We want our own zoom binoculars for the catalogue and camping shops. The buyers are families, plane spotters and people who watch ships from the shore. They want to find a subject at low power and then close in on it without taking the glasses from their eyes. So low power should be 12x or less, full power at least 25x, and one finger movement should zoom both eyes together. Another finger should focus both eyes, from the horizon down to 15 m. Working aperture should be at least 50 mm. It has to suit eyes 60 to 70 mm apart and stay at that setting when one half hangs free. One eye needs its own correction, at least 2 dioptres each way. The two pictures must merge comfortably at every power.

Keep it under 1.2 kg, and within 270 mm long and 230 mm wide with everything opened and extended. It must take a standard 1/4-20 tripod screw through the usual angle bracket, and an 8 mm neck strap. It will be used outdoors in dust and light rain, never under water, and it will ride in cars and rucksacks, so expect 5 g jolts. People force things: allow for 40 N on the zoom control at either end, 30 N on the focus control at its ends, and 100 N on a half when the hinge is fully open or shut.

We plan on 50,000 a year. This is a cheap product that sells on price, so every piece has to earn its place. Processes and suppliers are up to you.

# The design

**What the brief really asks**

Three movements have to reach both eyes at once: folding, focusing and zooming. At 25x and above, any play between the halves is magnified at the eye, so the hinge and lens guides deserve the precise pieces. Covers, barrels and trim can be cheap. The worst loads come from people pushing against end stops, so each stop should spare the delicate parts behind it.

**Getting a wide objective past a 60 mm eye spacing**

A straight-through roof-prism layout puts each objective in line with its eye. My lens seat, ring and wall add 6.8 mm a side, so a 50 mm aperture needs a barrel about 64 mm across. Two of those collide at 60 mm spacing. Porro prisms step the light sideways, so I use them. Each half shifts its axis by 32.5 mm, and the objectives can be 60 mm clear in barrels 73.6 mm across.

The prisms also fold the light path. A 247 mm objective and an eyepiece in one straight line would overrun the 270 mm limit. The zoom eyepiece runs from 25 to 8.4 mm focal length, which gives 247/25 = 9.9x and 247/8.4 = 29.4x.

The two prisms of each half sit on opposite faces of a die-cast shelf. Each lies against two posts under a bronze strap, and a tilt screw reached through the housing wall tips it to merge the images.

**A hinge without play**

Plain journals are the simple choice. The hinge seats are about 47 mm apart, so 0.05 mm of play would tilt one half by 3.7 minutes of arc. At 29x the eye sees that as 1.8 degrees. I use greased tapers of 12 degrees a side instead: one on the tripod pivot, one on a slit bronze cone pressed by two wave washers.

The springs press with an estimated 94 N. With a friction of 0.1 the torque is 2 × 0.1 × 94 × 7.56 / sin 12° = 0.68 N·m. A free half needs about 0.25 N·m.

The housings are die-cast aluminium. The pivots grip only about 2.5 mm of fine thread in each left knuckle, and a plastic thread that short would creep under a permanent spring load. Shoulders on the arms stop the fold. 100 N at the barrel axis, 68 mm out, puts about 615 N on them, shared by the front and rear arms.

**One wheel, both eyepieces**

The wheel is trapped between the hinge arms and turns a bronze nut. The nut lifts a brass rod along the hinge axis, and the rod carries a bridge with both eyepieces. The stroke is 8 mm, of which 5 mm covers infinity to 12 m (247²/12,000 = 5.1 mm).

A single-start thread of 1.5 mm pitch would hold better but needs 5.3 turns. Two starts give a 3 mm lead and 2.7 turns. A spring under the rod, 10.5 to 7 N, keeps the thread on one flank. The thread alone needs a friction of 0.13 to hold. With the nut's end rubbing on the centre post, about 0.06 is enough.

30 N at the rim is 0.55 N·m. Without any friction that makes 0.55 × 2π / 0.003 = 1,150 N along the rod. At the inner stop this force closes within rod, nut and post. At the outer stop it pulls on an M3 screw with 5.03 mm² of section, at 229 MPa.

**Linking the two zooms across a folding hinge**

In each eyepiece a cam tube with two slanting slots moves two lens cells, by 17 and 7.8 mm, while straight slots in a fixed sleeve stop them turning. The lever turns the right tube through 90 degrees.

A gear on the hinge axis could drive the left one. With rings of 16.75 mm radius it would need a radius of 21.7 mm, and folding through 43 degrees would turn the left zoom by 56. I use a stainless strip, 0.15 × 2.5 mm, that crosses the hinge axis and pulls or pushes the left ring. Folding barely shifts it. Wrapped round the ring it sees 190,000 × 0.15 / 33.5 = 850 MPa; at 0.25 mm it would see 1,420 MPa, about the yield of such strip.

A rib in the right bridge arm stops the lever, so neither strip nor cams carry the 40 N. At the lever's tip that is 40 × 32 / 15.8 = 81 N on a face of 1.6 × 2.1 mm, or 24 MPa in PC-ABS.

**Where the money and the grams go**

At 50,000 a year, dies and moulds pay for the shaped pieces.

- **Die-cast aluminium:** housings, shelves and the front covers that carry the barrels. They need draft and bosses that run into the walls. The hinge seats are cut afterwards from one face, so casting height does not alter the spring squeeze.
- **Moulded plastic:** ABS rear covers, wheel and barrels, and glass-filled PBT bridge arms. Each barrel holds about 65 cm³ of material. In aluminium at the same walls the pair would add some 200 g and break the 1.2 kg limit. The barrel's core draws from the wide end, and its threads are cut on a lathe.
- **Turned aluminium:** sleeves, cam tubes, lens cells and heads, with 0.07 mm of play between the tubes before anodising. Their slots can all be milled from the side. One design of each serves both eyes.
- **Rubber:** grip skins, wheel tyre and eyecups.

Lenses, prisms, standard screws, wave washers and the O-ring are bought. The objectives come in pairs matched to 0.2 mm in back focus, and a shim behind each barrel takes up the rest.

**Putting it together**

1. Square the prisms on the open shelf, strap and cement them, and screw the shelf into its housing.
2. Fit guide tubes and covers.
3. Bring the halves together round the wheel; add friction cone, springs and centre post.
4. Build the bridge with both zoom units and the strip on a jig, then lower it into the guide tubes.
5. From the front, fit stop washer and screw, focus spring, tripod pivot and cap.
6. Fit the barrels with their shims, merge the images at the tilt screws, glue on the skins over the key holes, and stretch on the eyecups.

**Check against the brief**

- **Power:** met, 9.9x to 29.4x, with one lever for both eyes.
- **Aperture:** met. The shelf opening is 27.0 mm where the full light cone is 28.3, so about 57 mm of the 60 works. The front prism and a screw boss shade an estimated 4% of that area.
- **Eye spacing:** met, 57.5 to 72 mm.
- **Holding the spacing:** to be tested. Slack pieces and slick grease could bring the hinge down to an estimated 0.43 N·m, still above 0.25.
- **Focus:** met, infinity to 12 m with one wheel.
- **Eye correction:** met. The right eye lens moves 3.1 mm each way; at 32 mm focal length that is 3 dioptres.
- **Merging images:** missed, and the main weak spot. The sleeve's play in its guide tube alone, up to 0.07 mm, may let the image wander 0.07 / 8.4 = 0.0083 rad, or 29 minutes of arc, at full power. That is nearly the width of the moon, too much if one picture moves up and the other doesn't. The cam tubes and lens cells add their own play to this. Before release I have to work out how much play the eyes allow, and whether closer fits can reach it at this price or springs must press sleeves, cam tubes and cells to one side without making zoom and focus stiff. A trial must then show that both pictures stay together from low to full power. The model does not have this change yet: it still has the full play.
- **Mass:** met, 1.05 kg.
- **Size:** met, 244 mm long with focus and eye correction fully out, 209 mm wide opened.
- **Tripod and strap:** thread and strap met, a 1/4-20 socket 7.5 mm deep and strap slots about 10 mm long. Room for the angle bracket isn't shown: at 60 mm of eye spacing the front covers leave 60 − 2 × 17.7 = 24.6 mm. If common brackets are wider, the covers must be cut back.
- **Dust and rain:** to be tested. Lips and grease are meant to keep out dust and splashes; there are no body seals.
- **Jolts:** to be tested. The rear prism, 39 g, needs 1.9 N at 5 g; its strap is meant to give about 5 N, and cement helps.
- **Forced stops:** to be tested on all three controls.
- **Cost:** not costed. Pieces and tooling must be priced at 50,000 a year, against a target the client has yet to name.

Some further limits stay open. The cams must stay greased or they can lock; I have to work out at what friction, and flatten the slots if dust can cause it. Focus stays within 2 dioptres through the zoom only if set at full power. Set at 10x, the same image error counts (25 / 8.4)² = 8.9 times as much at full power. The cam slots, now plain helices, need a curve that holds focus. The field edge is sharp only near 10x. Eye relief falls from 16 to 9 mm at full power, which is poor for spectacle wearers. Unless the client agrees to both, the eyepiece needs a new optical design. Below 59.5 mm of eye spacing the strip rubs lightly in the rod's window.

design.py (build123d, millimetres) builds the pieces and their assembly, and ends with product, the parts list, where each made piece names the folder of its shop programs. Its other words: bodies: what moves as one, the first standing still; joins: how the copies of a body hold; joints: a tree, each at 0 in the pose drawn; holds_by: the pair that keeps a setting, or hand, or load; stops: copies that meet at the end of a range; loops: pins that close a linkage; couples: gears, screws, belts and cables; springs: their two ends; order: each copy with the way it comes from, and how far; show: about six seconds of the product at work; along: threaded on before the wire is fixed; in_place: wound, tied or threaded where it sits; limbs: a latch, tab or flap that bends as part of its piece; yearly: how many are made in a year; spec: the ratings, loads, sizes and flows of such a product; tolerances: datums, sizes and fits that matter, by piece. Part 1 of 2:

FILE: design.py
"""Porro prism zoom binocular, 10x to 30x by 60, standing on its objectives. The user's left half lies at +x."""

from functools import cache
from math import asin, atan, atan2, cos, degrees, radians, sin, sqrt, tan
from random import Random

from build123d import *


# Optics: the objective's focal length is 247, the eyepiece's runs from 25 to 8.4, so 9.9x to 29.4x; focused at full power, it stays within 2 dioptres as it zooms.
# The image lies in air between the two zoom lenses, at 10x in the field stop. Eye relief is 16 to 9.
# Infinity lies 3 up the focus stroke, and 12 m at its top, 1.7 turns of the wheel further.

LEFT, RIGHT = 1, -1
CUT, CLIP = Mode.SUBTRACT, Mode.INTERSECT
BASE = (Align.CENTER, Align.CENTER, Align.MIN)
PITCH = {1.6: 0.35, 2: 0.4, 2.5: 0.45, 3: 0.5}
FINE = 0.5  # pitch of the threads on tubes and pivots
FIT, SLOT_FIT = 0.07, 0.04  # play of the greased tubes that guide the lenses, and of the pins in their slots, before anodising

# Prism frame: its origin is on the middle light path, u runs to the objective's axis, v to the eyepiece's.
PORRO_AT, PORRO_TURN, PORRO_STEP = (47, 10), 50, 23
PORRO = Pos(*PORRO_AT) * Rot(0, 0, PORRO_TURN)
OBJECTIVE, EYE = (PORRO * Pos(PORRO_STEP, 0)).position, (PORRO * Pos(0, PORRO_STEP)).position
REACH, EYE_TURN = EYE.length, degrees(atan2(EYE.Y, EYE.X))

# Housing; heights from its front face
BODY_Z, BODY_H = 124.5, 51
WALL, DECK = 1.8, 2
LOBES_LOW = [(0, PORRO_STEP, 18), (1.5, -2, 20), (PORRO_STEP, 0, 23.3)]
LOBES_HIGH = [(0, PORRO_STEP, 17), (0, 0, 17), (21.2, 3, 17.8)]
BULGES = (600, 150, 200)
ARM_T, ARM_TAPER, KNUCKLE_D, KNUCKLE_T, KNUCKLE_GAP, POST_GAP, PIVOT_GAP = 9, 0.6, 20, 4.35, 0.3, 0.2, 0.6
ARM_ROOT, ARM_BLEND, SHOULDER_R = (36.5, -2.8), (10.6, 14.3, 4), 11.8
FOLD_OPEN, FOLD_SHUT = 40, 3  # eye spacing 72 to 57.5
JOURNAL_D, PIVOT_THREAD, PILOT_H, RELIEF_W, STEM_END = 13, 12, 0.9, 0.9, ARM_T + 0.3
STEM_SHOULDER = KNUCKLE_T + KNUCKLE_GAP + PILOT_H
CONE_D, CONE_ANGLE, CONE_TOP, CONE_Z, CONE_END, WELL_D, WELL_H = 15.5, 12, 0.9, 1.3, 3.1, 17.5, 1.2  # the hinge's greased tapers; depths from a knuckle's outer face
ARM_FLEX = 0.25  # more room between the rear knuckles, which the hinge springs draw together
TUBE_THREAD, COLLAR_H = 28, 4.4
LUG_AT, LUG_W, LUG_T = (33.5, 15.9, 44), 16.5, 3.6  # strap lug, outside the zoom lever's sweep
REAR_SCREWS = [(27, -10, -65), (-11.6, 9.8, 180)]  # u, v, and the way to the nearest wall
SHELF_SCREWS, SHELF_THREAD = [(27, 17, 45), (36.7, 9.6, 35), (-10, -10, 225)], 2.5
FRONT_SCREWS, EAR_SCREW = [(25, -17, -85), (19, 27, 45)], (-19.5, 18, 0)  # the third goes into the root of the hinge arm

# Prisms and their shelf
REAR, FRONT = 0, 1
SHELF_Z, SHELF_T, SHELF_DRAFT, LEDGE, PRISM_TIP, PRISM_FLAT = 17, 3, 2, 0.4, 0.3, 0.7
PRISM_ENDS = {REAR: (10.5, 14), FRONT: (10, 10)}  # radii; the rear prism is wider where the objective's cone enters it
PIVOT_POSTS = {REAR: [(0, 99), (1, 99)], FRONT: [(0, 262), (1, 278)]}  # end, and direction from its centre; the glass lies against these, on their pads
GUARD_POSTS = {REAR: [(0, 180), (1, -45), (1, -110)], FRONT: [(0, 140), (1, 30)]}
TILT_AT, TILT_H, TILT_LUG, PAD_H = {REAR: (0.25, 261), FRONT: (0.9, 90)}, 10, 3.9, 0.15
KEY_HOLES, KEY_DEPTH = {REAR: (2.5, 7, 0), FRONT: (4.5, 22.3, 50)}, 6  # diameter, the wall's distance from the glass, and its slant to the key
STRAP_T, STRAP_W, STRAP_R, STRAP_BOW, STRAP_CROWN, STRAP_HOLE, STRAP_FOOT, STRAP_PRELOAD = 0.38, 4, 0.8, 6, 8, 2.9, 4.7, 0.4
STRAP_HALF = {REAR: 12.9, FRONT: 10.3}

# Covers and skin
DOME_H, DOME_R, DOME_ROUND, RECESS_R, RECESS_Z, REAR_SEATS = 9.8, 290, 0.8, 22.5, 5.2, (4.8, 3.8)
FRONT_H, SLOPE_FROM, SLOPE = 12.5, 9, 14
COVER_WALL, FRONT_WALL, FRONT_FLANGE, NECK_H = 1.5, 2.7, 2.6, 6
LOBES_FOOT = [(1.5, 22, 13.5), (3.5, -2.5, 15.5), (PORRO_STEP, 0, 22.9)]
SKIN_T, SKIN_RIM, BAR_T, GRAIN_PITCH, GRAIN_H = 0.95, 1.2, 0.6, 1.5, 0.22
BARS = [(-7.5, -18, -116, 6, 34), (7.4, -19, -97, 6, 39), (27, -17.7, -77, 15, 39), (41, -7, -30, 6, 39), (43, 6, 10, 6, 34)]  # u, v, facing, width, top

# Barrel and objective; heights from the floor
SHIM_D, SHIM_T = 45, 0.3  # chosen from 0.1 to 0.8, so that both halves come to one focus ahead of the zoom
BARREL_D, BARREL_H, BARREL_KNEE, BARREL_ROUND, NECK_D = 73.6, BODY_Z - FRONT_H - SHIM_T, 39.5, 1.4, 48.4
BARREL_WALL, BARREL_THREAD, BARREL_RIBS, SPIGOT_H, SPIGOT_RELIEF = 2.2, 40, 12, NECK_H, 1.5
LENS_D, LENS_CLEAR, LENS_Z, LENS_EDGE, RING_THREAD, RING_H = 63, 60, 6.5, 8, 68, 5

# Focus; heights from the housing's front face
WHEEL_D, TYRE_D, TYRE_Z, TYRE_H, FLUTES, FLUTE_Z, FLUTE_H, FLUTE_TURN = 32.6, 36.6, 12.3, 25, 16, 16.8, 17, -3.5
POST_D, POST_TOP, CAP_D, CAP_H = 20.6, 68.7, 23.2, 5.6
POST_H = POST_TOP - BODY_H - POST_GAP
POST_PINS, PIVOT_PINS, WAVE_SQUEEZE = 16, 12, 0.4
DRUM_D, DRUM_BORE, DRUM_SOCKET, PILOT_TOP, NUT_Z, NUT_TOP, STOP_T = 13, 10, 10.5, 12.5, 31.5, 39.2, 1
DRUM_FLOAT = 0.2  # end float between the two pivots, taken up by the focus spring
DRUM_LOW, DRUM_TOP = STEM_END + DRUM_FLOAT, BODY_H - STEM_END - 0.1
ROD_D, ROD_THREAD, ROD_PITCH, ROD_STARTS, ROD_LENGTH, ROD_SHANK, STROKE = 8.5, 8, 1.5, 2, 45.5, 23.5, 8  # a square thread
ROD_LEAD, ROD_ROOT, ROD_GROOVE, NUT_CORE, NUT_ROOT = ROD_PITCH * ROD_STARTS, 6.7, 0.8, 6.9, 8.2
SPRING_D, SPRING_WIRE, SPRING_COILS, SPRING_FREE, SPRING_H = 8.8, 0.7, 9, 34, NUT_Z - STROKE - STOP_T - PILOT_TOP  # 10.5 to 7 N over the stroke
ROD_COLLAR_D, ROD_COLLAR_H, ROD_HEAD_D, ROD_FLAT, ROD_WINDOW, WINDOW_TURN = 13, 2, 10, 3.9, 5, 8
TRIPOD_THREAD, TRIPOD_PITCH, TRIPOD_DEPTH, STUD_L, STUD_OUT = 6.35, 1.27, 7.5, 9.5, 6  # 1/4-20 UNC tripod socket

# Bridge and eyepieces; heights from the bridge's underside
BRIDGE_Z, BRIDGE_T, HUB_D, HUB_H, HUB_SPLIT, HUB_GAP, EYE_RING_D = 193.5, 5.4, 17.4, 10.8, 5.5, 0.5, 39
ROD_RUN_OUT = -ROD_SHANK - 1
NUT_RUN_OUT = BRIDGE_Z - BODY_Z + ROD_RUN_OUT + ROD_PITCH / 2  # in the housing's heights, so that the threads mesh
HUB_FRONT, HUB_BACK, RAMP_R, ARM_ROUND = -66, 48, 10.6, 0.5
TOP_D, TOP_Z, TOP_H, TOP_SEAT = 19.4, HUB_H + 0.03, 5, 3
TUBE_D, TUBE_H = 29, 12.5
DRIVE_D, DRIVE_H, DRIVE_GAP, LEVER_R, LEVER_H, LEVER_TURN, LEVER_RIBS = 38.6, 5, 0.3, 32, 11, 171, 8
SWING, TUBE_BORE, TUBE_SPIGOT, RING_BORE = 90, 25, 4.2, 25  # the drive rings are reamed
POCKET_H, BOSS_D, BOSS_Z, RING_FLOOR, STOP_ANGLE, PLATE_T, PLATE_SCREW = 4.2, 29.4, 1.8, 0.3, 12, 1.2, 15
STRIP_T, STRIP_W, STRIP_Z, STRIP_R, STRIP_BEND, STRIP_WRAP, NOTCH_W = 0.15, 2.5, 1.5, 16.75, 20, 10, 0.8
STRIP_PLAY, CHANNEL_W, TONGUE_FROM, TONGUE_TO = (0.03, 0.07), 1.7, {LEFT: 5.3, RIGHT: 9.3}, 27  # play on its inner and outer side
STRIP_TURN, STRIP_RUN = EYE_TURN - degrees(asin(STRIP_R / REACH)), sqrt(REACH**2 - STRIP_R**2)
SLEEVE_END, SLEEVE_TOP, SLEEVE_BORE, SLEEVE_THREAD, SLEEVE_LAND, FLANGE_T, THREAD_TOP = -27.5, 19.7, 22.4, 26, 4, 1.2, 9.4
HEAD_D, HEAD_TOP, LIP_BORE, LIP_T, GROOVE_Z, GROOVE_W, CORD, SQUEEZED = 28.6, 21.2, 20.3, 0.7, 19.2, 1.3, 1, 0.89
CAM_BORE, CAM_GAP, OVERRUN, PIN_D, PIN_H, PIN_THREAD = 20, 0.5, 3, 2.5, 2.4, 1.75
SLEEVE_D, CAM_D, CELL_D, CAM_END, CAM_TOP = TUBE_BORE - FIT, SLEEVE_BORE - FIT, CAM_BORE - FIT, SLEEVE_END + LIP_T, HEAD_TOP - LIP_T - CAM_GAP
DOG_Z, DOG_SEAT, DOG_HEAD, DOG_HEAD_H, DOG_THREAD, DOG_SHANK, DOG_D, DOG_L = -2.6, 17.8, 3.6, 1.2, 2.5, 5, 1.9, 7.5
FRONT_PIN, FRONT_RISE, REAR_PIN, REAR_RISE = -15.5, -7.8, 0, 17
CELL_BORE, CELL_LENS, CELL_CLEAR, NEGATIVE_Z, NEGATIVE_T, POSITIVE_Z, POSITIVE_T = 16.4, 18, 17, -10.5, 4, -4.3, 3
CELL_GAP = 0.6  # between the rear cell and the eye cap at full power
FIELD_BORE, FIELD_D, FIELD_T, FIELD_Z = 15.4, 18.6, 0.3, -8.2  # field stop
DRUM_Z, EYE_DRUM_D, EYE_DRUM_TOP, DIOPTRE_PIN, DIOPTRE_TIP, DIOPTRE_DOG, DIOPTRE_FLOOR = 6.7, 35.4, 24, 12.6, 12.85, 2, 9.6
DIOPTRE_SWING, DIOPTRE_RISE, DIOPTRE_DOWN = 70, 6.2, 1.2  # 3 dioptres each way; with the eyecups level it is set to 1.9 on the short-sighted side
DIOPTRE_TURN, DIOPTRE_DROP = DIOPTRE_SWING * DIOPTRE_DOWN / DIOPTRE_RISE, DIOPTRE_RISE / 2 - DIOPTRE_DOWN
EYE_LENS_D, EYE_LENS_T, EYE_SEAT, EYE_POCKET, EYE_RING_THREAD, EYE_RING_H, BEAD_Z, BEAD_W, BEAD_H = 20, 2, 25, 0.7, 22, 2.5, 20.8, 2.15, 0.5
CONE_BITE = 0.35  # the eye cap's screw bears on the upper edge of the head's groove, and draws the cap down
CELL_SCREW = {LEFT: (2, GROOVE_Z + GROOVE_W - CONE_BITE - 0.1), RIGHT: (3, DIOPTRE_PIN)}  # thread and height
CUP_D, CUP_RIM_D, CUP_WIDEST, CUP_STEP, CUP_TOP = 44, 39, 12.3, 23.3, 37.5


def polar(r, angle, about=(0, 0)):
    return about[0] + r * cos(radians(angle)), about[1] + r * sin(radians(angle))


def figure(*corners):
    """A polygon; a third number rounds that corner."""
    face = Face(Wire.make_polygon([c[:2] for c in corners]))
    for corner in corners:
        if len(corner) == 3:
            face = face.fillet_2d(corner[2], [face.vertices().sort_by_distance(corner[:2])[0]])
    return face if face.normal_at().Z > 0 else -face


def turned(*corners):
    """A body of revolution from its (radius, height) corners."""
    return Solid.revolve(Plane.XZ * figure(*corners), 360, Axis.Z)


def sector(start, end, about=(0, 0)):
    return figure(about, *[polar(30, angle, about) for angle in (start, (start + end) / 2, end)])


def slab(low, high):
    return Solid.make_box(400, 400, high - low, Plane((-200, -200, low)))


def tapped(d, depth):
    """A blind tapped hole, downward from the origin."""
    core, floor = (d - PITCH[d]) / 2, -depth - 2 * PITCH[d]
    return turned((0, 0), (d / 2, 0), (d / 2, -depth), (core, -depth), (core, floor), (0, floor - 0.6 * core))


def tapped_through(d, depth):
    """A tapped hole, downward from the origin; its countersink clears the plain neck under a screw's head."""
    sink = PITCH[d] / 2 + 0.05
    return turned((0, 0), (d / 2 + sink, 0), (d / 2, -sink), (d / 2, -depth), (0, -depth))


def radial(turn, r, z):
    """A place at radius r whose z points outward."""
    return Rot(0, 0, turn) * Pos(r, 0, z) * Rot(0, 90, 0)


def handed(part, side):
    return part if side == LEFT else part.mirror(Plane.YZ)


def outline(lobes, z, grow=0):
    """The housing's section: three lobes joined by shallow arcs."""
    circles, flanks = [(Vector(u, v, z), r + grow) for u, v, r in lobes], []
    for (a, ra), (b, rb), bulge in zip(circles, circles[1:] + circles[:1], BULGES):
        big, span, way = bulge + grow, (b - a).length, (b - a).normalized()
        along = ((big - ra) ** 2 - (big - rb) ** 2 + span**2) / (2 * span)
        centre = a + way * along + Vector(-way.Y, way.X) * sqrt((big - ra) ** 2 - along**2)
        flanks.append([centre + (p - centre).normalized() * big for p in (a, (a + b) / 2, b)])
    edges = []
    for (centre, r), before, flank in zip(circles, flanks[-1:] + flanks, flanks):
        crown = centre + (flank[0] - before[2]).cross(Vector(0, 0, 1)).normalized() * r
        edges += [Edge.make_three_point_arc(before[2], crown, flank[0]), Edge.make_three_point_arc(*flank)]
    return PORRO * Wire(edges)


def lobes_at(z):
    return [[a + (b - a) * z / BODY_H for a, b in zip(low, high)] for low, high in zip(LOBES_LOW, LOBES_HIGH)]


def hull(grow=0, low=0, high=BODY_H):
    return Solid.make_loft([outline(lobes_at(z), z, grow) for z in (low, high)], ruled=True)


def folded(start, heading, steps, thickness):
    """The edge view of a strip; a step is a straight length, or (middle radius, angle to the left)."""
    here, sides = Pos(*start) * Rot(0, 0, heading), ([], [])
    for step in steps:
        if isinstance(step, tuple):
            r = step[0] if step[1] > 0 else -step[0]
            places = [here * Pos(0, r) * Rot(0, 0, step[1] * k / 2) * Pos(0, -r) for k in range(3)]
        else:
            places = [here, here * Pos(step, 0)]
        for edges, off in zip(sides, (thickness / 2, -thickness / 2)):
            points = [(place * Pos(0, off)).position for place in places]
            edges.append(Edge.make_three_point_arc(*points) if len(points) == 3 else Edge.make_line(*points))
        here = places[-1]
    ends = [Edge.make_line(sides[0][k] @ t, sides[1][k] @ t) for k, t in ((0, 0), (-1, 1))]
    return Face(Wire(sides[0] + sides[1] + ends))


# ---------------------------------------------------------------- body


def arm_outline():
    x, y, blend = ARM_BLEND
    with BuildSketch() as arm:
        add(figure((0, 0), polar(SHOULDER_R, FOLD_OPEN / 2 - 90), ARM_ROOT, (EYE.X, EYE.Y), (x, y), (x, y - blend), polar(SHOULDER_R, 90 - FOLD_SHUT / 2)))
        Circle(KNUCKLE_D / 2)
        with Locations((x, y)):
            Circle(blend, mode=CUT)
    return arm.sketch


def arm_gap():
    """The room between the hinge arms, which narrows toward the housing."""
    lower = [(x, ARM_T + ARM_TAPER * x / ARM_ROOT[0]) for x in (-40, 40)]
    return extrude(Plane.XZ * figure(*lower, *[(x, BODY_H - z) for x, z in lower[::-1]]), 60, both=True)


def hinge_arms(side):
    """The left half has the inner knuckles, the right half the outer ones. Their shoulders stop the fold."""
    room = KNUCKLE_D / 2 + 0.25
    low, high = (0, KNUCKLE_T + KNUCKLE_GAP) if side == LEFT else (KNUCKLE_T, ARM_T + 1)
    front, rear = (turned((0, z), (room + 0.1, z), (room, high), (0, high)) for z in (low, low if side == LEFT else low - ARM_FLEX))
    with BuildPart() as arm:
        extrude(Pos(0, 0, ARM_T + ARM_TAPER) * arm_outline(), -ARM_T - ARM_TAPER, taper=1.5)
        add(arm_gap(), mode=CUT)
        mirror(about=Plane.XY.offset(BODY_H / 2))
        add([front, rear.mirror(Plane.XY.offset(BODY_H / 2))], mode=CUT)
    return arm.part


def boss(u, v, way, d, low):
    """A screw boss that hangs from the deck and runs into the wall."""
    with BuildPart() as rib:
        with BuildSketch(Plane(PORRO * Pos(u, v, low) * Rot(0, 0, way))):
            SlotCenterPoint((5, 0), (10, 0), d)
        extrude(amount=BODY_H - low, taper=-1)
    return rib.part


def housing_room():
    with BuildPart() as room:
        add(hull(-WALL, -1, BODY_H - DECK))
        fillet(room.faces().sort_by(Axis.Z)[-1].edges(), 0.8)
        with Locations(EYE + (0, 0, BODY_H - COLLAR_H)):
            Cone(16.8, 17.1, COLLAR_H, align=BASE, mode=CUT)
        for screws, d, low in ((REAR_SCREWS, 4.4, BODY_H - 7), (SHELF_SCREWS, 2 * SHELF_THREAD, SHELF_Z + SHELF_T), (FRONT_SCREWS, 4.4, -1)):
            for screw in screws:
                add(boss(*screw, d, low), mode=CUT)
        with BuildSketch(Plane(PORRO).offset(BODY_H - DECK)):  # window for cleaning the rear prism
            SlotCenterPoint((10, -2), (18, -2), 12)
        extrude(amount=DECK, taper=3)
    return room.part


def housing_holes():
    """Place (z points out of the metal), thread and its depth."""
    down = Rot(180, 0, 0)
    return [
        *[(PORRO * Pos(u, v, BODY_H), 1.6, 5) for u, v, _ in REAR_SCREWS],
        *[(PORRO * Pos(u, v, SHELF_Z + SHELF_T) * down, SHELF_THREAD, 6) for u, v, _ in SHELF_SCREWS],
        *[(PORRO * Pos(u, v, 0) * down, 2, 6.5) for u, v, _ in [*FRONT_SCREWS, EAR_SCREW]],
    ]


def shelf_faces():
    """The prism frame on the shelf's rear face, and turned over on its front face."""
    rear = PORRO * Pos(0, 0, SHELF_Z + SHELF_T)
    return [rear, rear * Pos(0, 0, -SHELF_T) * Rot(180, 0, 0) * Rot(0, 0, -90)]


def lug_place():
    """The strap lug's underside, which slopes for the slide that forms it; x points away from the wall."""
    u, v, way = LUG_AT
    return PORRO * Pos(u, v, BODY_H - LUG_T) * Rot(0, 0, way) * Rot(0, -2, 0)


def strap_lug():
    with BuildPart() as lug:
        with BuildSketch(Plane(lug_place())):
            RectangleRounded(15, LUG_W, 4)
            with Locations((2.8, 0)):
                RectangleRounded(2.4, LUG_W - 6, 1, mode=CUT)
            split(bisect_by=Plane.YZ.offset(-3))
        extrude(amount=LUG_T + 0.5, taper=4)
        add(slab(0, BODY_H), mode=CLIP)
    return lug.part


def prism_end(k, end, turn, z=0, out=0):
    """A place on a prism's side, whose z points outward; end runs from 0 to 1 between the centres of its round ends."""
    first, second = PRISM_ENDS[k]
    return Pos(end * PORRO_STEP, 0) * radial(turn, first + (second - first) * end + out, z)


def tilt_place(k, out=0):
    """Each screw holds its prism level against the strap, pushing between the two pivot posts. In or out, it tips the prism on their pads, 0.4 degrees each way."""
    return shelf_faces()[k] * prism_end(k, *TILT_AT[k], TILT_H, out)


def key_holes():
    """Place and diameter of the holes to the tilt screws. They are drilled square to the wall, and wide enough for a key that passes at a slant."""
    return [(tilt_place(k, out) * Rot(slant, 0, 0) * Pos(0, 0, KEY_DEPTH / 2), d) for k, (d, out, slant) in KEY_HOLES.items()]


def housing_casting(side):
    with BuildPart() as casting:
        add([hull(), hinge_arms(side), strap_lug()])
        add(housing_room(), mode=CUT)
    return casting.part


def cone(z):
    """The point of the hinge's taper at that depth."""
    return CONE_D / 2 - (z - CONE_Z) * tan(radians(CONE_ANGLE)), z


def tapered_seat(over=0):
    """A right knuckle's well and seat, by their depth from its outer face."""
    return [(WELL_D / 2, 0), (WELL_D / 2, WELL_H), cone(WELL_H), cone(KNUCKLE_T + over)]


def hinge_bore(side):
    """The left knuckles have a pilot and a thread for each pivot; the right ones a well and a tapered seat."""
    journal, thread = JOURNAL_D / 2, PIVOT_THREAD / 2
    half = [(journal, 0), (journal, STEM_SHOULDER), (thread, STEM_SHOULDER)] if side == LEFT else tapered_seat()
    return turned((0, 0), *half, *[(r, BODY_H - z) for r, z in half[::-1]], (0, BODY_H))


def make_housing(side):
    with BuildPart() as housing:
        add(housing_casting(side))
        add(hinge_bore(side), mode=CUT)
        with Locations(EYE + (0, 0, BODY_H - COLLAR_H)):
            Cylinder(TUBE_THREAD / 2, COLLAR_H, align=BASE, mode=CUT)
        for place, d, depth in housing_holes():
            add(place * tapped(d, depth), mode=CUT)
        for place, d in key_holes():  # closed by the skin
            with Locations(place):
                Hole(d / 2, KEY_DEPTH)
    return handed(housing.part, side)


def strap_feet():
    return [face * Pos(PORRO_STEP / 2, v) for k, face in enumerate(shelf_faces()) for v in (-STRAP_HALF[k] - STRAP_HOLE, STRAP_HALF[k] + STRAP_HOLE)]

def shelf_openings():
    """At the rear face: three for the light, two notches for the front cover's bosses, and the screws' holes."""
    with BuildSketch(Plane(PORRO).offset(SHELF_Z + SHELF_T + PAD_H)) as openings:
        with Locations((0, 0), (0, PORRO_STEP)):
            Circle(PRISM_ENDS[FRONT][0] - LEDGE)
        with Locations((PORRO_STEP, 0)):
            Circle(PRISM_ENDS[REAR][1] - LEDGE)
        Rectangle(PORRO_STEP, 8, align=(Align.MIN, Align.CENTER))
        for (u, v, way), inward in zip(FRONT_SCREWS, (4, 0)):
            with Locations(Pos(u, v) * Rot(0, 0, way)):
                SlotCenterPoint((5, 0), (10 + inward, 0), 6.2)
        with Locations([(u, v) for u, v, _ in SHELF_SCREWS]):
            Circle(SHELF_THREAD / 2 + 0.25)
    return openings.sketch.faces()


def shelf_casting():
    upright = Rot(0, -90, 0)
    with BuildPart() as shelf:
        extrude(Face(outline(lobes_at(SHELF_Z + SHELF_T), SHELF_Z, -WALL - 0.2)), SHELF_T, dir=(0, 0, 1), taper=SHELF_DRAFT)
        for k, face in enumerate(shelf_faces()):
            with Locations([face * prism_end(k, *post, out=1.2) * upright for post in PIVOT_POSTS[k]]):
                add(turned((0, 0), (2.2, 0), (2.2, PAD_H), (1.2, PAD_H), (1.1, 1.5), (0, 1.5)))
            with Locations([face * prism_end(k, *post, out=1.35) * upright for post in GUARD_POSTS[k]]):
                Cone(1.2, 1.05, 1.5, align=BASE)
            with BuildSketch(Plane(face * prism_end(k, *TILT_AT[k], out=0.15) * upright)):
                Rectangle(TILT_LUG - 0.15, 5, align=(Align.MIN, Align.CENTER))
            extrude(amount=TILT_H + 2.3, taper=1.2)
        for opening in shelf_openings():
            extrude(-opening, SHELF_T + 2 * PAD_H, taper=SHELF_DRAFT, mode=CUT)
    return shelf.part


def make_shelf(side):
    with BuildPart() as shelf:
        add(shelf_casting())
        with Locations(strap_feet()):
            Hole(0.8, SHELF_T)
        with Locations([tilt_place(k) for k in PRISM_ENDS]):
            Cylinder(1, 5, align=BASE, mode=CUT)
    return handed(shelf.part, side)


def prism_apex(k):
    return PORRO_STEP / 2 + max(PRISM_ENDS[k]) + PRISM_TIP


def strap_steps(k):
    """Its top is bowed down on to the prism's ridge, and presses it with about 5 N."""
    r, bow = STRAP_R + STRAP_T / 2, radians(STRAP_BOW)
    foot, slope = STRAP_FOOT - STRAP_T - STRAP_R, (STRAP_HALF[k] + STRAP_T / 2 - r - (r + STRAP_CROWN) * sin(bow)) / cos(bow)
    leg = PAD_H + prism_apex(k) - PRISM_FLAT - STRAP_PRELOAD - r * (1 + cos(bow)) + slope * sin(bow) + STRAP_CROWN * (1 - cos(bow))
    side = [foot, (r, 90), leg, (r, -90 - STRAP_BOW), slope]
    return [*side, (STRAP_CROWN, 2 * STRAP_BOW), *side[::-1]]


def make_strap(k):
    with BuildPart() as strap:
        extrude(Plane.YZ * folded((-STRAP_HALF[k] - STRAP_FOOT, STRAP_T / 2), 0, strap_steps(k), STRAP_T), STRAP_W / 2, both=True)
        with GridLocations(0, 2 * (STRAP_HALF[k] + STRAP_HOLE), 1, 2):
            Hole(0.9, 1)
    return strap.part


def rear_body(inset=0):
    """The domed cover with its recess round the eyepiece, or the room inside it."""
    r, floor = RECESS_R + inset, RECESS_Z - inset
    with BuildPart() as body:
        add(Solid.make_loft([outline(LOBES_HIGH, z, -0.4 - inset - z / 40) for z in (0, DOME_H + 1)], ruled=True))
        with Locations(Pos(EYE.X, EYE.Y, DOME_H - DOME_R) * Rot(0, 90, 0)):
            Sphere(DOME_R - inset, mode=CLIP)
        fillet(body.faces().filter_by(GeomType.SPHERE).edges(), DOME_ROUND)
        add(Pos(EYE) * turned((0, floor), (r - 0.6, floor, 0.5), (r + 0.4, 12), (0, 12)), mode=CUT)
    return body.part


def make_rear_cover(side):
    with BuildPart() as room:
        add(rear_body(COVER_WALL))
        for u, v, way in REAR_SCREWS:
            add(Pos(0, 0, -BODY_H + 12) * boss(u, v, way, 5.8, BODY_H - 12), mode=CUT)
    with BuildPart() as cover:
        add(rear_body())
        add(room.part, mode=CUT)
        with Locations(EYE):
            Cone(TUBE_D / 2 + 0.25, TUBE_D / 2 + 0.15, DOME_H, align=BASE, mode=CUT)
        for (u, v, _), seat in zip(REAR_SCREWS, REAR_SEATS):
            add(PORRO * Pos(u, v) * turned((0, 0), (0.9, 0), (0.95, seat), (1.75, seat), (1.85, DOME_H), (0, DOME_H)), mode=CUT)
    return handed(cover.part, side)


def front_body(inset=0):
    """The cover that slopes from the housing to the barrel, or the room inside it."""
    floor = min(inset, 2) - FRONT_H
    with BuildPart() as body:
        add(Solid.make_loft([outline(LOBES_FOOT, -FRONT_H, -0.3 - inset), outline(LOBES_LOW, 0, -0.3 - inset)], ruled=True))
        extrude(PORRO * (Plane.XZ * figure((60, floor), (SLOPE_FROM, floor), polar(35, 180 - SLOPE, (SLOPE_FROM, floor)), (-30, -20), (60, -20))), 60, both=True, mode=CUT)
    return body.part


def front_casting():
    """It carries the barrel's thread; three screws and a close lip hold it on the housing."""
    (u0, v0, way0), (u1, v1, way1) = FRONT_SCREWS
    bore = BARREL_THREAD / 2 - 0.8
    with BuildPart() as room:
        add(front_body(FRONT_WALL))
        fillet([edge for edge in room.edges() if edge.center().Z < -0.1 and abs((edge % 0.5).Z) < 0.5], 0.6)
        add(Pos(0, 0, -FRONT_H) * boss(u1, v1, way1, 8.2, 0).mirror(Plane.XY).moved(Pos(0, 0, BODY_H)), mode=CUT)
        with BuildSketch(Plane(PORRO * Pos(u1, v1, NECK_H - FRONT_H - 0.3))):  # web from that screw's pocket to the neck
            Rectangle(4, 6.5, align=(Align.CENTER, Align.MAX))
        extrude(amount=-NECK_H, taper=-1, mode=CUT)
    with BuildPart() as lip:
        add(hull(-WALL - 0.1, 0, 1.4))
        extrude(Face(outline(LOBES_LOW, 0, -FRONT_WALL - 0.3)), 1.4, dir=(0, 0, 1), mode=CUT)
        with Locations([PORRO * Pos(u, v) for u, v, _ in FRONT_SCREWS]):
            Box(14, 14, 4, mode=CUT)
    with BuildPart() as cover:
        add(front_body())
        with BuildSketch(Plane(PORRO * Pos(EAR_SCREW[:2]))):  # ear
            SlotCenterPoint((3, 0), (6, 0), 6)
        extrude(amount=-FRONT_FLANGE, taper=3)
        with Locations(OBJECTIVE + (0, LOBES_LOW[2][2] - 0.25)):  # flat land for the gate
            Box(4.4, 1, 1.4, align=(Align.CENTER, Align.MAX, Align.MAX))
        add(room.part, mode=CUT)
        add([lip.part, Pos(OBJECTIVE) * turned((0, -FRONT_H), (22.2, -FRONT_H), (22.3, 2 - FRONT_H), (22.1, NECK_H - FRONT_H), (0, NECK_H - FRONT_H))])
        with BuildSketch(Plane(PORRO * Pos(u0, v0) * Rot(0, 0, way0))):
            SlotCenterPoint((1, 0), (2, 0), 5.4)
        extrude(amount=NECK_H - FRONT_H, taper=-1)
        add(Pos(OBJECTIVE) * turned((0, -FRONT_H), (bore + 0.05, -FRONT_H), (bore - 0.3, -FRONT_FLANGE), (0, -FRONT_FLANGE)), mode=CUT)
        with BuildSketch(Plane(PORRO * Pos(u1, v1, -FRONT_FLANGE) * Rot(0, 0, way1))):
            SlotCenterPoint((5, 0), (10, 0), 4.6)
        extrude(amount=-FRONT_H, taper=-2, mode=CUT)
        with Locations([PORRO * Pos(u, v) for u, v, _ in [*FRONT_SCREWS, EAR_SCREW]]):
            Hole(1.25, FRONT_FLANGE)
    return cover.part


def make_front_cover(side):
    r, top = BARREL_THREAD / 2, NECK_H - FRONT_H
    with BuildPart() as cover:
        add(front_casting())
        add(Pos(OBJECTIVE) * turned((0, -FRONT_H), (r, -FRONT_H), (r, top), (r + 0.1, top), (r + 0.1, top + 3), (r - 0.54, top + 3), (r - 0.54, -FRONT_FLANGE), (0, -FRONT_FLANGE)), mode=CUT)
    return handed(cover.part, side)


def grained_hull():
    """The skin's outer face, pebbled like leather."""
    chance, columns, rows = Random(0), round(outline(LOBES_LOW, 0).length / GRAIN_PITCH), round(BODY_H / GRAIN_PITCH)
    low, high = ([wire @ (k / columns) for k in range(columns)] for wire in (outline(LOBES_LOW, 0, SKIN_T), outline(LOBES_HIGH, BODY_H, SKIN_T)))
    normals = [(low[k] - low[k - 1]).cross(Vector(0, 0, 1)).normalized() for k in range(columns)]
    sections = []
    for row in range(rows + 1):
        points = [a + (b - a) * row / rows + normal * chance.uniform(0, GRAIN_H) for a, b, normal in zip(low, high, normals)]
        sections.append(Wire([Edge.make_spline(points, periodic=True, parameters=list(range(columns + 1)))]))
    return Solid.make_loft(sections)


def make_skin(side):
    low, high, tongue = SKIN_RIM, BODY_H - SKIN_RIM, ARM_T + ARM_TAPER + 0.3
    with BuildPart() as bars:
        for u, v, facing, width, top in BARS:
            with BuildSketch(Plane(PORRO * Pos(u, v) * Rot(0, 0, facing) * Location(Plane.YZ))):
                SlotOverall(2 * top, width, rotation=90)
            extrude(amount=9, both=True)
        add(hull(SKIN_T + BAR_T), mode=CLIP)
    gap = figure((-12, -1), (33, -1), (33, tongue), (9.2, tongue), (9.2, BODY_H - tongue), (33, BODY_H - tongue), (33, BODY_H + 1), (-12, BODY_H + 1), (-12, high + 0.1), (-1.5, high + 0.1, 6), (-1.5, low - 0.1, 6), (-12, low - 0.1))
    with BuildPart() as skin:
        add([grained_hull(), bars.part])
        add(hull(), mode=CUT)
        add(slab(low, high), mode=CLIP)
        extrude(PORRO * (Plane.YZ.offset(-18) * gap), 10, both=True, mode=CUT)
        with Locations(lug_place() * Pos(0, 0, -0.3)):
            Box(15, LUG_W + 0.8, 2 * LUG_T, align=BASE, mode=CUT)
    return handed(skin.part, side)


def barrel_moulding():
    r, neck, spigot, bore = BARREL_D / 2, NECK_D / 2, BARREL_THREAD / 2, RING_THREAD / 2 - 0.7
    top, seat = BARREL_H + SPIGOT_H, LENS_Z + LENS_EDGE
    with BuildPart() as rib:  # the ribs centre the objective and carry it; it is cemented between them
        edge, ledge, tip = LENS_D / 2 + 0.05, LENS_CLEAR / 2, BARREL_KNEE + 29
        extrude(Plane.XZ * figure((r - 2, seat - 4), (edge + 0.1, seat - 4), (edge, seat), (ledge, seat), (ledge - 0.6, tip), (r - 2, BARREL_KNEE)), 1.5, both=True)
        extrude(Plane.YZ * figure((-0.5, seat - 4), (0.5, seat - 4), (1.1, tip), (-1.1, tip)), r, both=True, mode=CLIP)
    with BuildPart() as barrel:
        add(turned((r - 2.3, 0), (r, 0, BARREL_ROUND), (r - 0.4, BARREL_KNEE), (neck, BARREL_H), (spigot + 0.2, BARREL_H), (spigot + 0.1, top), (spigot - 2.3, top), (spigot - 2.2, BARREL_H - BARREL_WALL),
                   (neck - 1.9, BARREL_H - BARREL_WALL), (bore - 0.35, BARREL_KNEE + 5), (bore + 0.1, LENS_Z - RING_H), (r - 2.4, LENS_Z - RING_H)))
        with PolarLocations(0, BARREL_RIBS):
            add(rib.part)
    return barrel.part


def make_barrel():
    r, spigot = RING_THREAD / 2, BARREL_THREAD / 2
    with BuildPart() as barrel:
        add(barrel_moulding())
        add(turned((0, 1), (r, 1), (r, LENS_Z), (r + 0.1, LENS_Z), (r + 0.1, LENS_Z + 3), (0, LENS_Z + 3)), mode=CUT)
        add(Pos(0, 0, BARREL_H) * turned((spigot - 0.75, 0), (spigot + 1, 0), (spigot + 1, NECK_H), (spigot, NECK_H), (spigot, SPIGOT_RELIEF), (spigot - 0.75, SPIGOT_RELIEF)), mode=CUT)
    return barrel.part


def make_objective_ring():
    with BuildPart() as ring:
        add(turned((LENS_CLEAR / 2 + 1.5, 0), (RING_THREAD / 2, 0), (RING_THREAD / 2, RING_H), (LENS_CLEAR / 2, RING_H)))
        Box(RING_THREAD, 2.4, 2.4, mode=CUT)  # for a ring spanner
    return ring.part


# ---------------------------------------------------------------- hinge and focus


def stem():
    """Journal, relief and thread of a hinge pivot, by their depth from the housing's face. The journal's end seats in the left knuckle's pilot."""
    journal, thread, start = JOURNAL_D / 2 - 0.015, PIVOT_THREAD / 2, STEM_SHOULDER + RELIEF_W
    return [(journal, STEM_SHOULDER), (thread - 0.4, STEM_SHOULDER), (thread - 0.4, start), (thread, start), (thread, STEM_END - 0.3), (thread - 0.3, STEM_END)]


def post_stem():
    """The stem by its heights from the post's head, and on its end the pilot that is the focus drum's rear bearing."""
    pilot, end = DRUM_SOCKET / 2 - 0.03, BODY_H - NUT_TOP
    return [(r, -POST_GAP - z) for r, z in (*stem(), (pilot, STEM_END), (pilot, end - 0.3), (pilot - 0.3, end))]


def make_post():
    top, floor, bore = POST_H, BRIDGE_Z - BODY_Z - BODY_H - POST_GAP - ROD_COLLAR_H, ROD_D / 2
    below = [(POST_D / 2, 0), (stem()[0][0], 0), *post_stem()]
    with BuildPart() as post:
        add(turned(*below, (bore, below[-1][1]), (bore, floor), (ROD_COLLAR_D / 2 + 0.2, floor), (ROD_COLLAR_D / 2 + 0.2, top), (POST_D / 2 - 0.4, top), (POST_D / 2, top - 0.4)))
        with Locations((0, 0, top)), GridLocations(0, POST_PINS, 1, 2):  # for a pin spanner
            Hole(0.6, 1.5)
    return post.part


def make_pivot():
    """Its taper is the hinge's front bearing."""
    pilot, core = DRUM_BORE / 2 - 0.03, (TRIPOD_THREAD - TRIPOD_PITCH) / 2
    with BuildPart() as pivot:
        add(turned((0, -PIVOT_GAP), (CONE_D / 2, -PIVOT_GAP), cone(CONE_Z), cone(CONE_END), (stem()[0][0], CONE_END), *stem(), (pilot, STEM_END), (pilot, PILOT_TOP - 0.3), (pilot - 0.3, PILOT_TOP), (0, PILOT_TOP)))
        with Locations((0, 0, -PIVOT_GAP)):
            add(turned((0, 0), (TRIPOD_THREAD / 2, 0), (TRIPOD_THREAD / 2, TRIPOD_DEPTH), (core, TRIPOD_DEPTH), (core, TRIPOD_DEPTH + 2.5), (0, TRIPOD_DEPTH + 4)), mode=CUT)
            with GridLocations(0, PIVOT_PINS, 1, 2):  # for a pin spanner
                Hole(0.8, 1.5)
    return pivot.part


def make_friction_cone():
    """The hinge's rear bearing, wide end down. It is slit: the springs wedge it between post and knuckle, and draw the front taper home, so that no play is left."""
    bore = stem()[0][0] + 0.005
    with BuildPart() as ring:
        add(turned((bore, CONE_TOP), (CONE_D / 2, CONE_TOP), cone(CONE_Z), cone(CONE_END), (bore, CONE_END)))
        Box(CONE_D, 1.2, 2 * KNUCKLE_T, align=(Align.MIN, Align.CENTER, Align.CENTER), mode=CUT)
    return ring.part


def make_tripod_cap():
    """Moulded round its stud."""
    r, stud, floor = CAP_D / 2, TRIPOD_THREAD / 2, CAP_H + STUD_OUT - STUD_L
    with BuildPart() as cap:
        add(turned((0, 0), (r - 0.1, 0, 0.6), (r, CAP_H), (r - 1.9, CAP_H), (r - 2, floor, 0.5), (stud + 2, floor, 0.5), (stud + 1.9, CAP_H), (stud, CAP_H), (stud, floor), (0, floor)))
    return cap.part


def make_washer(bore, outside, thickness):
    with BuildPart() as washer:
        Cylinder(outside / 2, thickness, align=BASE)
        Hole(bore / 2)
    return washer.part


def thread_grooves(inner, outer, low, run_out):
    """The focus screw's grooves between two diameters, turn by turn; the last ends with its lower flank at run_out."""
    section = Plane.XZ * figure((inner / 2, 0), (outer / 2, 0), (outer / 2, ROD_GROOVE), (inner / 2, ROD_GROOVE))
    turn = Solid.sweep(section, Edge.make_helix(ROD_LEAD, ROD_LEAD, inner / 2), is_frenet=True)
    return [Pos(0, 0, run_out - ROD_LEAD - k * ROD_PITCH) * turn for k in range(int((run_out - low + ROD_GROOVE) / ROD_PITCH) + 1)]


def make_drum():
    """The wheel's nut runs on two pilots, the tripod pivot's and the post's. The spring under the rod keeps the thread on one flank, and the drum against the post's end."""
    low, high, r, socket, core = DRUM_LOW, DRUM_TOP, DRUM_D / 2, DRUM_SOCKET / 2, NUT_CORE / 2
    with BuildPart() as drum:
        add(turned((DRUM_BORE / 2, low), (r, low), (r, high), (socket + 0.3, high), (socket, high - 0.3), (socket, NUT_TOP), (core + 0.75, NUT_TOP), (core, NUT_TOP - 0.75), (core, NUT_Z), (DRUM_BORE / 2, NUT_Z)))
        add(thread_grooves(NUT_CORE - 0.4, NUT_ROOT, NUT_Z, NUT_RUN_OUT), mode=CUT)
    return drum.part


def make_wheel():
    """The tyre is stretched on between the rim and a bead."""
    r, hub, low, rim, top = WHEEL_D / 2, DRUM_D / 2, ARM_T + 1.5, TYRE_Z + TYRE_H, BODY_H - ARM_T - 1.2
    with BuildPart() as wheel:
        add(turned((hub, low), (hub + 1.7, low), (hub + 2, top - 2), (r - 2.2, top - 2, 1.5), (r - 1.9, low), (r - 0.08, low, 0.8), (r - 0.08, TYRE_Z - 0.2), (r - 0.3, TYRE_Z), (r, rim), (r + 1.1, rim), (r + 1, top, 3.2), (hub, top)))
    return wheel.part


def make_tyre():
    r, bore = TYRE_D / 2, WHEEL_D / 2 - 0.8
    with BuildPart() as tyre:
        add(turned((bore, TYRE_Z), (r, TYRE_Z, 1.8), (r, TYRE_Z + TYRE_H, 0.8), (bore, TYRE_Z + TYRE_H)))
        flute = turned((0, 0), (2, 0, 1.9), (2, FLUTE_H + 2, 1.9), (0, FLUTE_H + 2))
        with Locations((0, 0, FLUTE_Z - 1)), PolarLocations(r + 1.2, FLUTES):
            add(flute, mode=CUT)
    return tyre.part


def make_rod():
    head, collar, shank, thread = ROD_HEAD_D / 2 - 0.04, ROD_COLLAR_D / 2, ROD_D / 2 - 0.03, ROD_THREAD / 2
    with BuildPart() as rod:
        add(turned((0, TOP_Z), (head, TOP_Z), (head, 0), (collar, 0), (collar, -ROD_COLLAR_H), (shank, -ROD_COLLAR_H), (shank, -ROD_SHANK), (thread - 0.8, -ROD_SHANK), (thread - 0.8, -ROD_SHANK - 3),
                   (thread, -ROD_SHANK - 3), (thread, 0.8 - ROD_LENGTH), (thread - 0.8, -ROD_LENGTH), (0, -ROD_LENGTH)))
        add(thread_grooves(ROD_ROOT, ROD_THREAD + 0.4, -ROD_LENGTH, ROD_RUN_OUT), mode=CUT)
        with GridLocations(0, 2 * ROD_FLAT + 2, 1, 2):  # the flats key it to the left bridge arm
            Box(ROD_HEAD_D, 2, TOP_Z, align=BASE, mode=CUT)
        with Locations(radial(0, 0, STRIP_Z + STRIP_W / 2)):  # the link strip crosses the hinge axis here
            Hole(ROD_WINDOW / 2, ROD_HEAD_D)
        with Locations((0, 0, TOP_Z)):
            Hole(1, TOP_Z - STRIP_Z - STRIP_W)
        add(Pos(0, 0, -ROD_LENGTH) * Rot(180, 0, 0) * tapped(3, 6.5), mode=CUT)
    return rod.part


# ---------------------------------------------------------------- bridge


def plate_outline(grow=0):
    with BuildSketch() as plate:
        add(figure((10 - grow, -7 - grow, 1), (23 + grow, -13 - grow, 1), (23 + grow, 13 + grow, 1), (10 - grow, 7 + grow, 1)))
        with Locations((REACH, 0)):
            Circle(STRIP_R + 0.65 - 8 * grow, mode=CUT)
    return plate.sketch


def guide_wall(z, outer):
    """How far a drafted guide stands outside the link strip's middle at that height."""
    return (STRIP_T / 2 + STRIP_PLAY[1] if outer else -STRIP_T / 2 - STRIP_PLAY[0]) - (z - STRIP_Z - STRIP_W / 2) * tan(radians(1))

def along_strip(section, start, end):
    """A prism along the strip's straight run; its corners are (distance outside the strip, height)."""
    return Rot(0, 0, STRIP_TURN - EYE_TURN) * Solid.extrude(Plane.YZ.offset(start) * figure(*[(-out, z) for out, z in section]), (end - start, 0, 0))


def ring_pocket(side):
    """Its wall guides the strip round the drive ring, and has a lead-in. In the right arm a rib stops the zoom, so that the strip never bears the stop's force."""
    boss, mouth, rib = BOSS_D / 2, STRIP_Z - 0.2, STRIP_TURN - EYE_TURN + 90
    wall = [(STRIP_R + guide_wall(z, True), z) for z in (mouth, POCKET_H)]
    with BuildPart() as pocket:
        add(turned((0, 0), (wall[0][0] + 0.4, 0), *wall, (boss + 0.05, POCKET_H), (boss, BOSS_Z), (0, BOSS_Z)))
        if side == RIGHT:
            extrude(Pos(0, 0, BOSS_Z) * sector(rib - STOP_ANGLE / 2, rib + STOP_ANGLE / 2), POCKET_H, mode=CUT)
    return Pos(REACH, 0) * pocket.part


def arm_pockets(side):
    """Under a bridge arm: room for the drive ring, the link strip's channel and its cover"""
    hub, away, low, high = HUB_D / 2, 180 - STRIP_TURN - EYE_TURN, guide_wall(0, True) - 0.01, guide_wall(POCKET_H, True) - 0.01
    with BuildPart() as pockets:
        add([ring_pocket(side), along_strip([(low, 0), (high, POCKET_H), (low - CHANNEL_W + 0.07, POCKET_H), (low - CHANNEL_W, 0)], 0, STRIP_RUN)])
        with BuildSketch():
            add(Rot(0, 0, STRIP_TURN - EYE_TURN) * figure((24, 1), (30, 1), (30, 2), (24, 4.2)))
            if side == LEFT:
                add(figure((0, 0), polar(12, away - FOLD_SHUT - 5), polar(12, away + FOLD_OPEN + 5)))
        extrude(amount=POCKET_H, taper=1)
        extrude(plate_outline(0.1), PLATE_T, dir=(0, 0, 1))
        with BuildSketch():
            add(figure((11.5, -2.2, 0.8), (19.5, -6, 0.8), (19.5, 9, 0.8), (11.5, 6, 0.8)))
            with Locations((PLATE_SCREW, 0)):
                SlotCenterPoint((3, 0), (6, 0), 3.8, mode=CUT)
        extrude(amount=BRIDGE_T - 1.8)
        with Locations((PLATE_SCREW, 0)):
            Cone(0.6, 0.55, BRIDGE_T - 0.8, align=BASE)
        with Locations((7.4, -8.7)):  # cores out the shoulder
            Cone(1.35, 1.25, POCKET_H, align=BASE)
        if side == RIGHT:
            add(turned((0, 0), (hub + 0.3, 0), (hub + 0.15, HUB_SPLIT + HUB_GAP, 0.5), (0, HUB_SPLIT + HUB_GAP)))
    return pockets.part


def bridge_arm_moulding(side):
    """Along +x from the hinge. The left arm has the lower knuckle, the right arm the upper one."""
    hub, ring = HUB_D / 2, EYE_RING_D / 2
    flank = 90 + degrees(asin((ring - hub) / REACH))
    front, back = (polar(hub / cos(radians(flank - abs(a))), a) for a in (HUB_FRONT, HUB_BACK))
    with BuildPart() as arm:
        with BuildSketch():
            add(figure((0, 0), front, polar(ring, -flank, (REACH, 0)), polar(ring, flank, (REACH, 0)), back))
            Circle(hub)
            with Locations((REACH, 0)):
                Circle(ring)
        extrude(amount=HUB_H, taper=1)
        add(turned((RAMP_R, 16), (RAMP_R, HUB_H), (RAMP_R + 0.6, BRIDGE_T, 4.6), (70, BRIDGE_T), (70, 16)), mode=CUT)
        fillet(arm.edges().filter_by_position(Axis.Z, BRIDGE_T - 0.1, BRIDGE_T + 0.1).sort_by(Axis.X)[-1], ARM_ROUND)
        if side == LEFT:
            with Locations((0, 0, HUB_SPLIT)):
                Cone(hub + 0.1, hub + 0.25, HUB_H, align=BASE, mode=CUT)
        with BuildSketch():
            Circle(ROD_HEAD_D / 2)
            if side == LEFT:
                Rectangle(2 * ROD_HEAD_D, 2 * ROD_FLAT + 0.1, rotation=WINDOW_TURN - EYE_TURN, mode=CLIP)
            with Locations((REACH, 0)):
                Circle(SLEEVE_THREAD / 2 + 0.08)
        extrude(amount=HUB_H, taper=-0.7, mode=CUT)
        add(arm_pockets(side), mode=CUT)
    return arm.part


def make_bridge_arm(side):
    return handed(bridge_arm_moulding(side), side)


def make_strip_cover(side):
    """Its tongue fills the arm's channel, but for a slit in which the strip slides."""
    wall, ledge, top = guide_wall(0, True) - 0.04, STRIP_Z - 0.1, POCKET_H - 0.1
    back = wall - CHANNEL_W + 0.06
    tongue = [(wall, 0), (wall - 0.03, ledge), (guide_wall(ledge, False), ledge), (guide_wall(top, False), top), (back + 0.07, top), (back, 0)]
    with BuildPart() as plate:
        extrude(plate_outline(), PLATE_T, dir=(0, 0, 1))
        add(along_strip(tongue, TONGUE_FROM[side], TONGUE_TO))
        with Locations((PLATE_SCREW, 0)):
            Hole(0.8)
    return handed(plate.part, side)


def make_top_cap():
    r = TOP_D / 2
    with BuildPart() as cap:
        add(turned((1.1, 0), (4.6, 0), (4.7, 1.9), (7.6, 0), (r, 0), (r - 0.05, 0.9), (3.7, TOP_H), (2.25, TOP_H), (2.2, TOP_SEAT), (1.1, TOP_SEAT)))
    return cap.part


def strip_steps(wrap):
    """From the hinge axis to the square hook, which is cemented in the notch of a drive ring."""
    return [(STRIP_BEND, STRIP_TURN), STRIP_RUN - STRIP_BEND * tan(radians(STRIP_TURN)), (STRIP_R, wrap - 1.3), (4.5 * STRIP_T, 90), 0.9]


def make_strip():
    start = (0, STRIP_BEND / cos(radians(STRIP_TURN)) - STRIP_BEND)
    with BuildPart() as strip:
        for side, wrap in ((LEFT, STRIP_WRAP + SWING), (RIGHT, STRIP_WRAP)):
            extrude(handed(folded(start, 0, strip_steps(wrap), STRIP_T), side), STRIP_W, dir=(0, 0, 1))
    return strip.part


# ---------------------------------------------------------------- zoom eyepiece

HOOK_TURN = {LEFT: STRIP_TURN - 90 + STRIP_WRAP + SWING, RIGHT: 270 - STRIP_TURN - STRIP_WRAP}
LEVER_PLACE = Rot(0, 0, LEVER_TURN - HOOK_TURN[RIGHT] + 180)


def lever_outline(z, lean):
    """A fin with hollow, ribbed flanks, along +x."""
    flank = Edge.make_three_point_arc((LEVER_R - 0.8, 2.7 - lean, z), (23.5, 5.8 - lean, z), (14, 12.4 - lean, z))
    marks = [flank @ (0.055 * k) for k in range(LEVER_RIBS + 1)]
    edges = [Edge.make_three_point_arc(a, (a + b) / 2 + Vector(0.1, 0.25), b) for a, b in zip(marks, marks[1:])]
    tip = Vector(LEVER_R - lean, 2.1 - lean, z)
    edges += [flank.trim(0.055 * LEVER_RIBS, 1), Edge.make_line(tip, marks[0])]
    edges += [edge.mirror(Plane.XZ) for edge in edges]
    return Wire(edges + [Edge.make_line(p, (p.X, -p.Y, z)) for p in (tip, flank @ 1)])


def lever_hollow():
    root, tip = DRIVE_D / 2 + 0.3, LEVER_R - 3
    with BuildPart() as hollow:
        extrude(Plane.XY.offset(-(DRIVE_H + LEVER_H) / 2) * figure((root, -5, 0.8), (tip, -1.2, 0.8), (tip, 1.2, 0.8), (root, 5, 0.8)), LEVER_H - 4.5, taper=1)
    return hollow.part


def lever():
    low, high, r = -(DRIVE_H + LEVER_H) / 2, (LEVER_H - DRIVE_H) / 2, DRIVE_D / 2
    with BuildPart() as fin:
        add(Solid.make_loft([lever_outline(low, 0), lever_outline(high, 0.3)], ruled=True))
        add(turned((r - 1, -DRIVE_H), (r + 0.7, -DRIVE_H), (r + 4, low + 1), (LEVER_R + 0.2, low), (LEVER_R - 0.1, high, 1.2), (r + 4, high - 1.8), (r + 0.7, -DRIVE_GAP), (r - 1, -DRIVE_GAP)), mode=CLIP)
        add(lever_hollow(), mode=CUT)
    return fin.part


def drive_ring_moulding(side):
    """The dog screw stands at +x, the strip's notch at -x. On the right ring the ends of a gap in the collar meet the arm's rib."""
    r, bore, top, rib = DRIVE_D / 2, RING_BORE / 2 - 0.25, POCKET_H - DRIVE_GAP, STRIP_WRAP
    collar = [(STRIP_R + guide_wall(z, False), z) for z in (-DRIVE_GAP, top)]
    with BuildPart() as ring:
        add(turned((bore + 0.06, -DRIVE_H), (r, -DRIVE_H), (r - 0.1, -DRIVE_GAP), *collar, (BOSS_D / 2 + 0.35, top), (BOSS_D / 2 + 0.25, RING_FLOOR), (bore, RING_FLOOR)))
        with BuildSketch(Plane.XY.offset(-DRIVE_H)):
            Circle(r - 1.8)
            Circle(bore + 2, mode=CUT)
            Rectangle(r, 6.5, align=(Align.MIN, Align.CENTER), mode=CUT)
        extrude(amount=3, mode=CUT)
        with BuildSketch(Plane.XY.offset(-DRIVE_H)), Locations((DOG_SEAT, 0)):
            Rectangle(3, DOG_HEAD + 1.2, align=(Align.MIN, Align.CENTER))
        extrude(amount=DRIVE_H, taper=-0.6, mode=CUT)
        with Locations((-STRIP_R, 0, STRIP_Z - 0.1)):
            Box(5, NOTCH_W, STRIP_W + 1, align=BASE, mode=CUT)
        if side == RIGHT:
            extrude(Pos(0, 0, RING_FLOOR + 0.7) * sector(rib - STOP_ANGLE / 2, rib + SWING + STOP_ANGLE / 2), POCKET_H, mode=CUT)
            add(LEVER_PLACE * lever())
    return ring.part


def make_drive_ring(side):
    with BuildPart() as ring:
        add(drive_ring_moulding(side))
        Hole(RING_BORE / 2)
        add(radial(0, DOG_SEAT, DOG_Z) * tapped_through(DOG_THREAD, DOG_L), mode=CUT)
    return ring.part


def make_dog_screw():
    """Its head seats on the drive ring, and leaves the plain tip in the cam tube's wall, 0.3 short of the lens cell."""
    head, r, neck, dog = DOG_HEAD / 2, DOG_THREAD / 2, (DOG_THREAD - 0.65 * PITCH[DOG_THREAD]) / 2, DOG_D / 2
    with BuildPart() as screw:
        add(turned((0, -DOG_L), (dog - 0.2, -DOG_L), (dog, 0.2 - DOG_L), (dog, -DOG_SHANK), (r, -DOG_SHANK), (r, -PITCH[DOG_THREAD]), (neck, -PITCH[DOG_THREAD]), (neck, 0), (head, 0), (head, DOG_HEAD_H, 0.2), (0, DOG_HEAD_H)))
        with Locations((0, 0, DOG_HEAD_H)):
            Box(DOG_HEAD, 0.5, 1.2, mode=CUT)
    return screw.part


def make_guide_tube():
    r, thread = TUBE_D / 2, TUBE_THREAD / 2
    with BuildPart() as tube:
        add(turned((TUBE_BORE / 2, -TUBE_SPIGOT), (thread - 0.4, -TUBE_SPIGOT), (thread, 0.4 - TUBE_SPIGOT), (thread, -RELIEF_W), (thread - 0.4, -RELIEF_W), (thread - 0.4, 0), (r, 0), (r, TUBE_H), (TUBE_BORE / 2, TUBE_H)))
    return tube.part
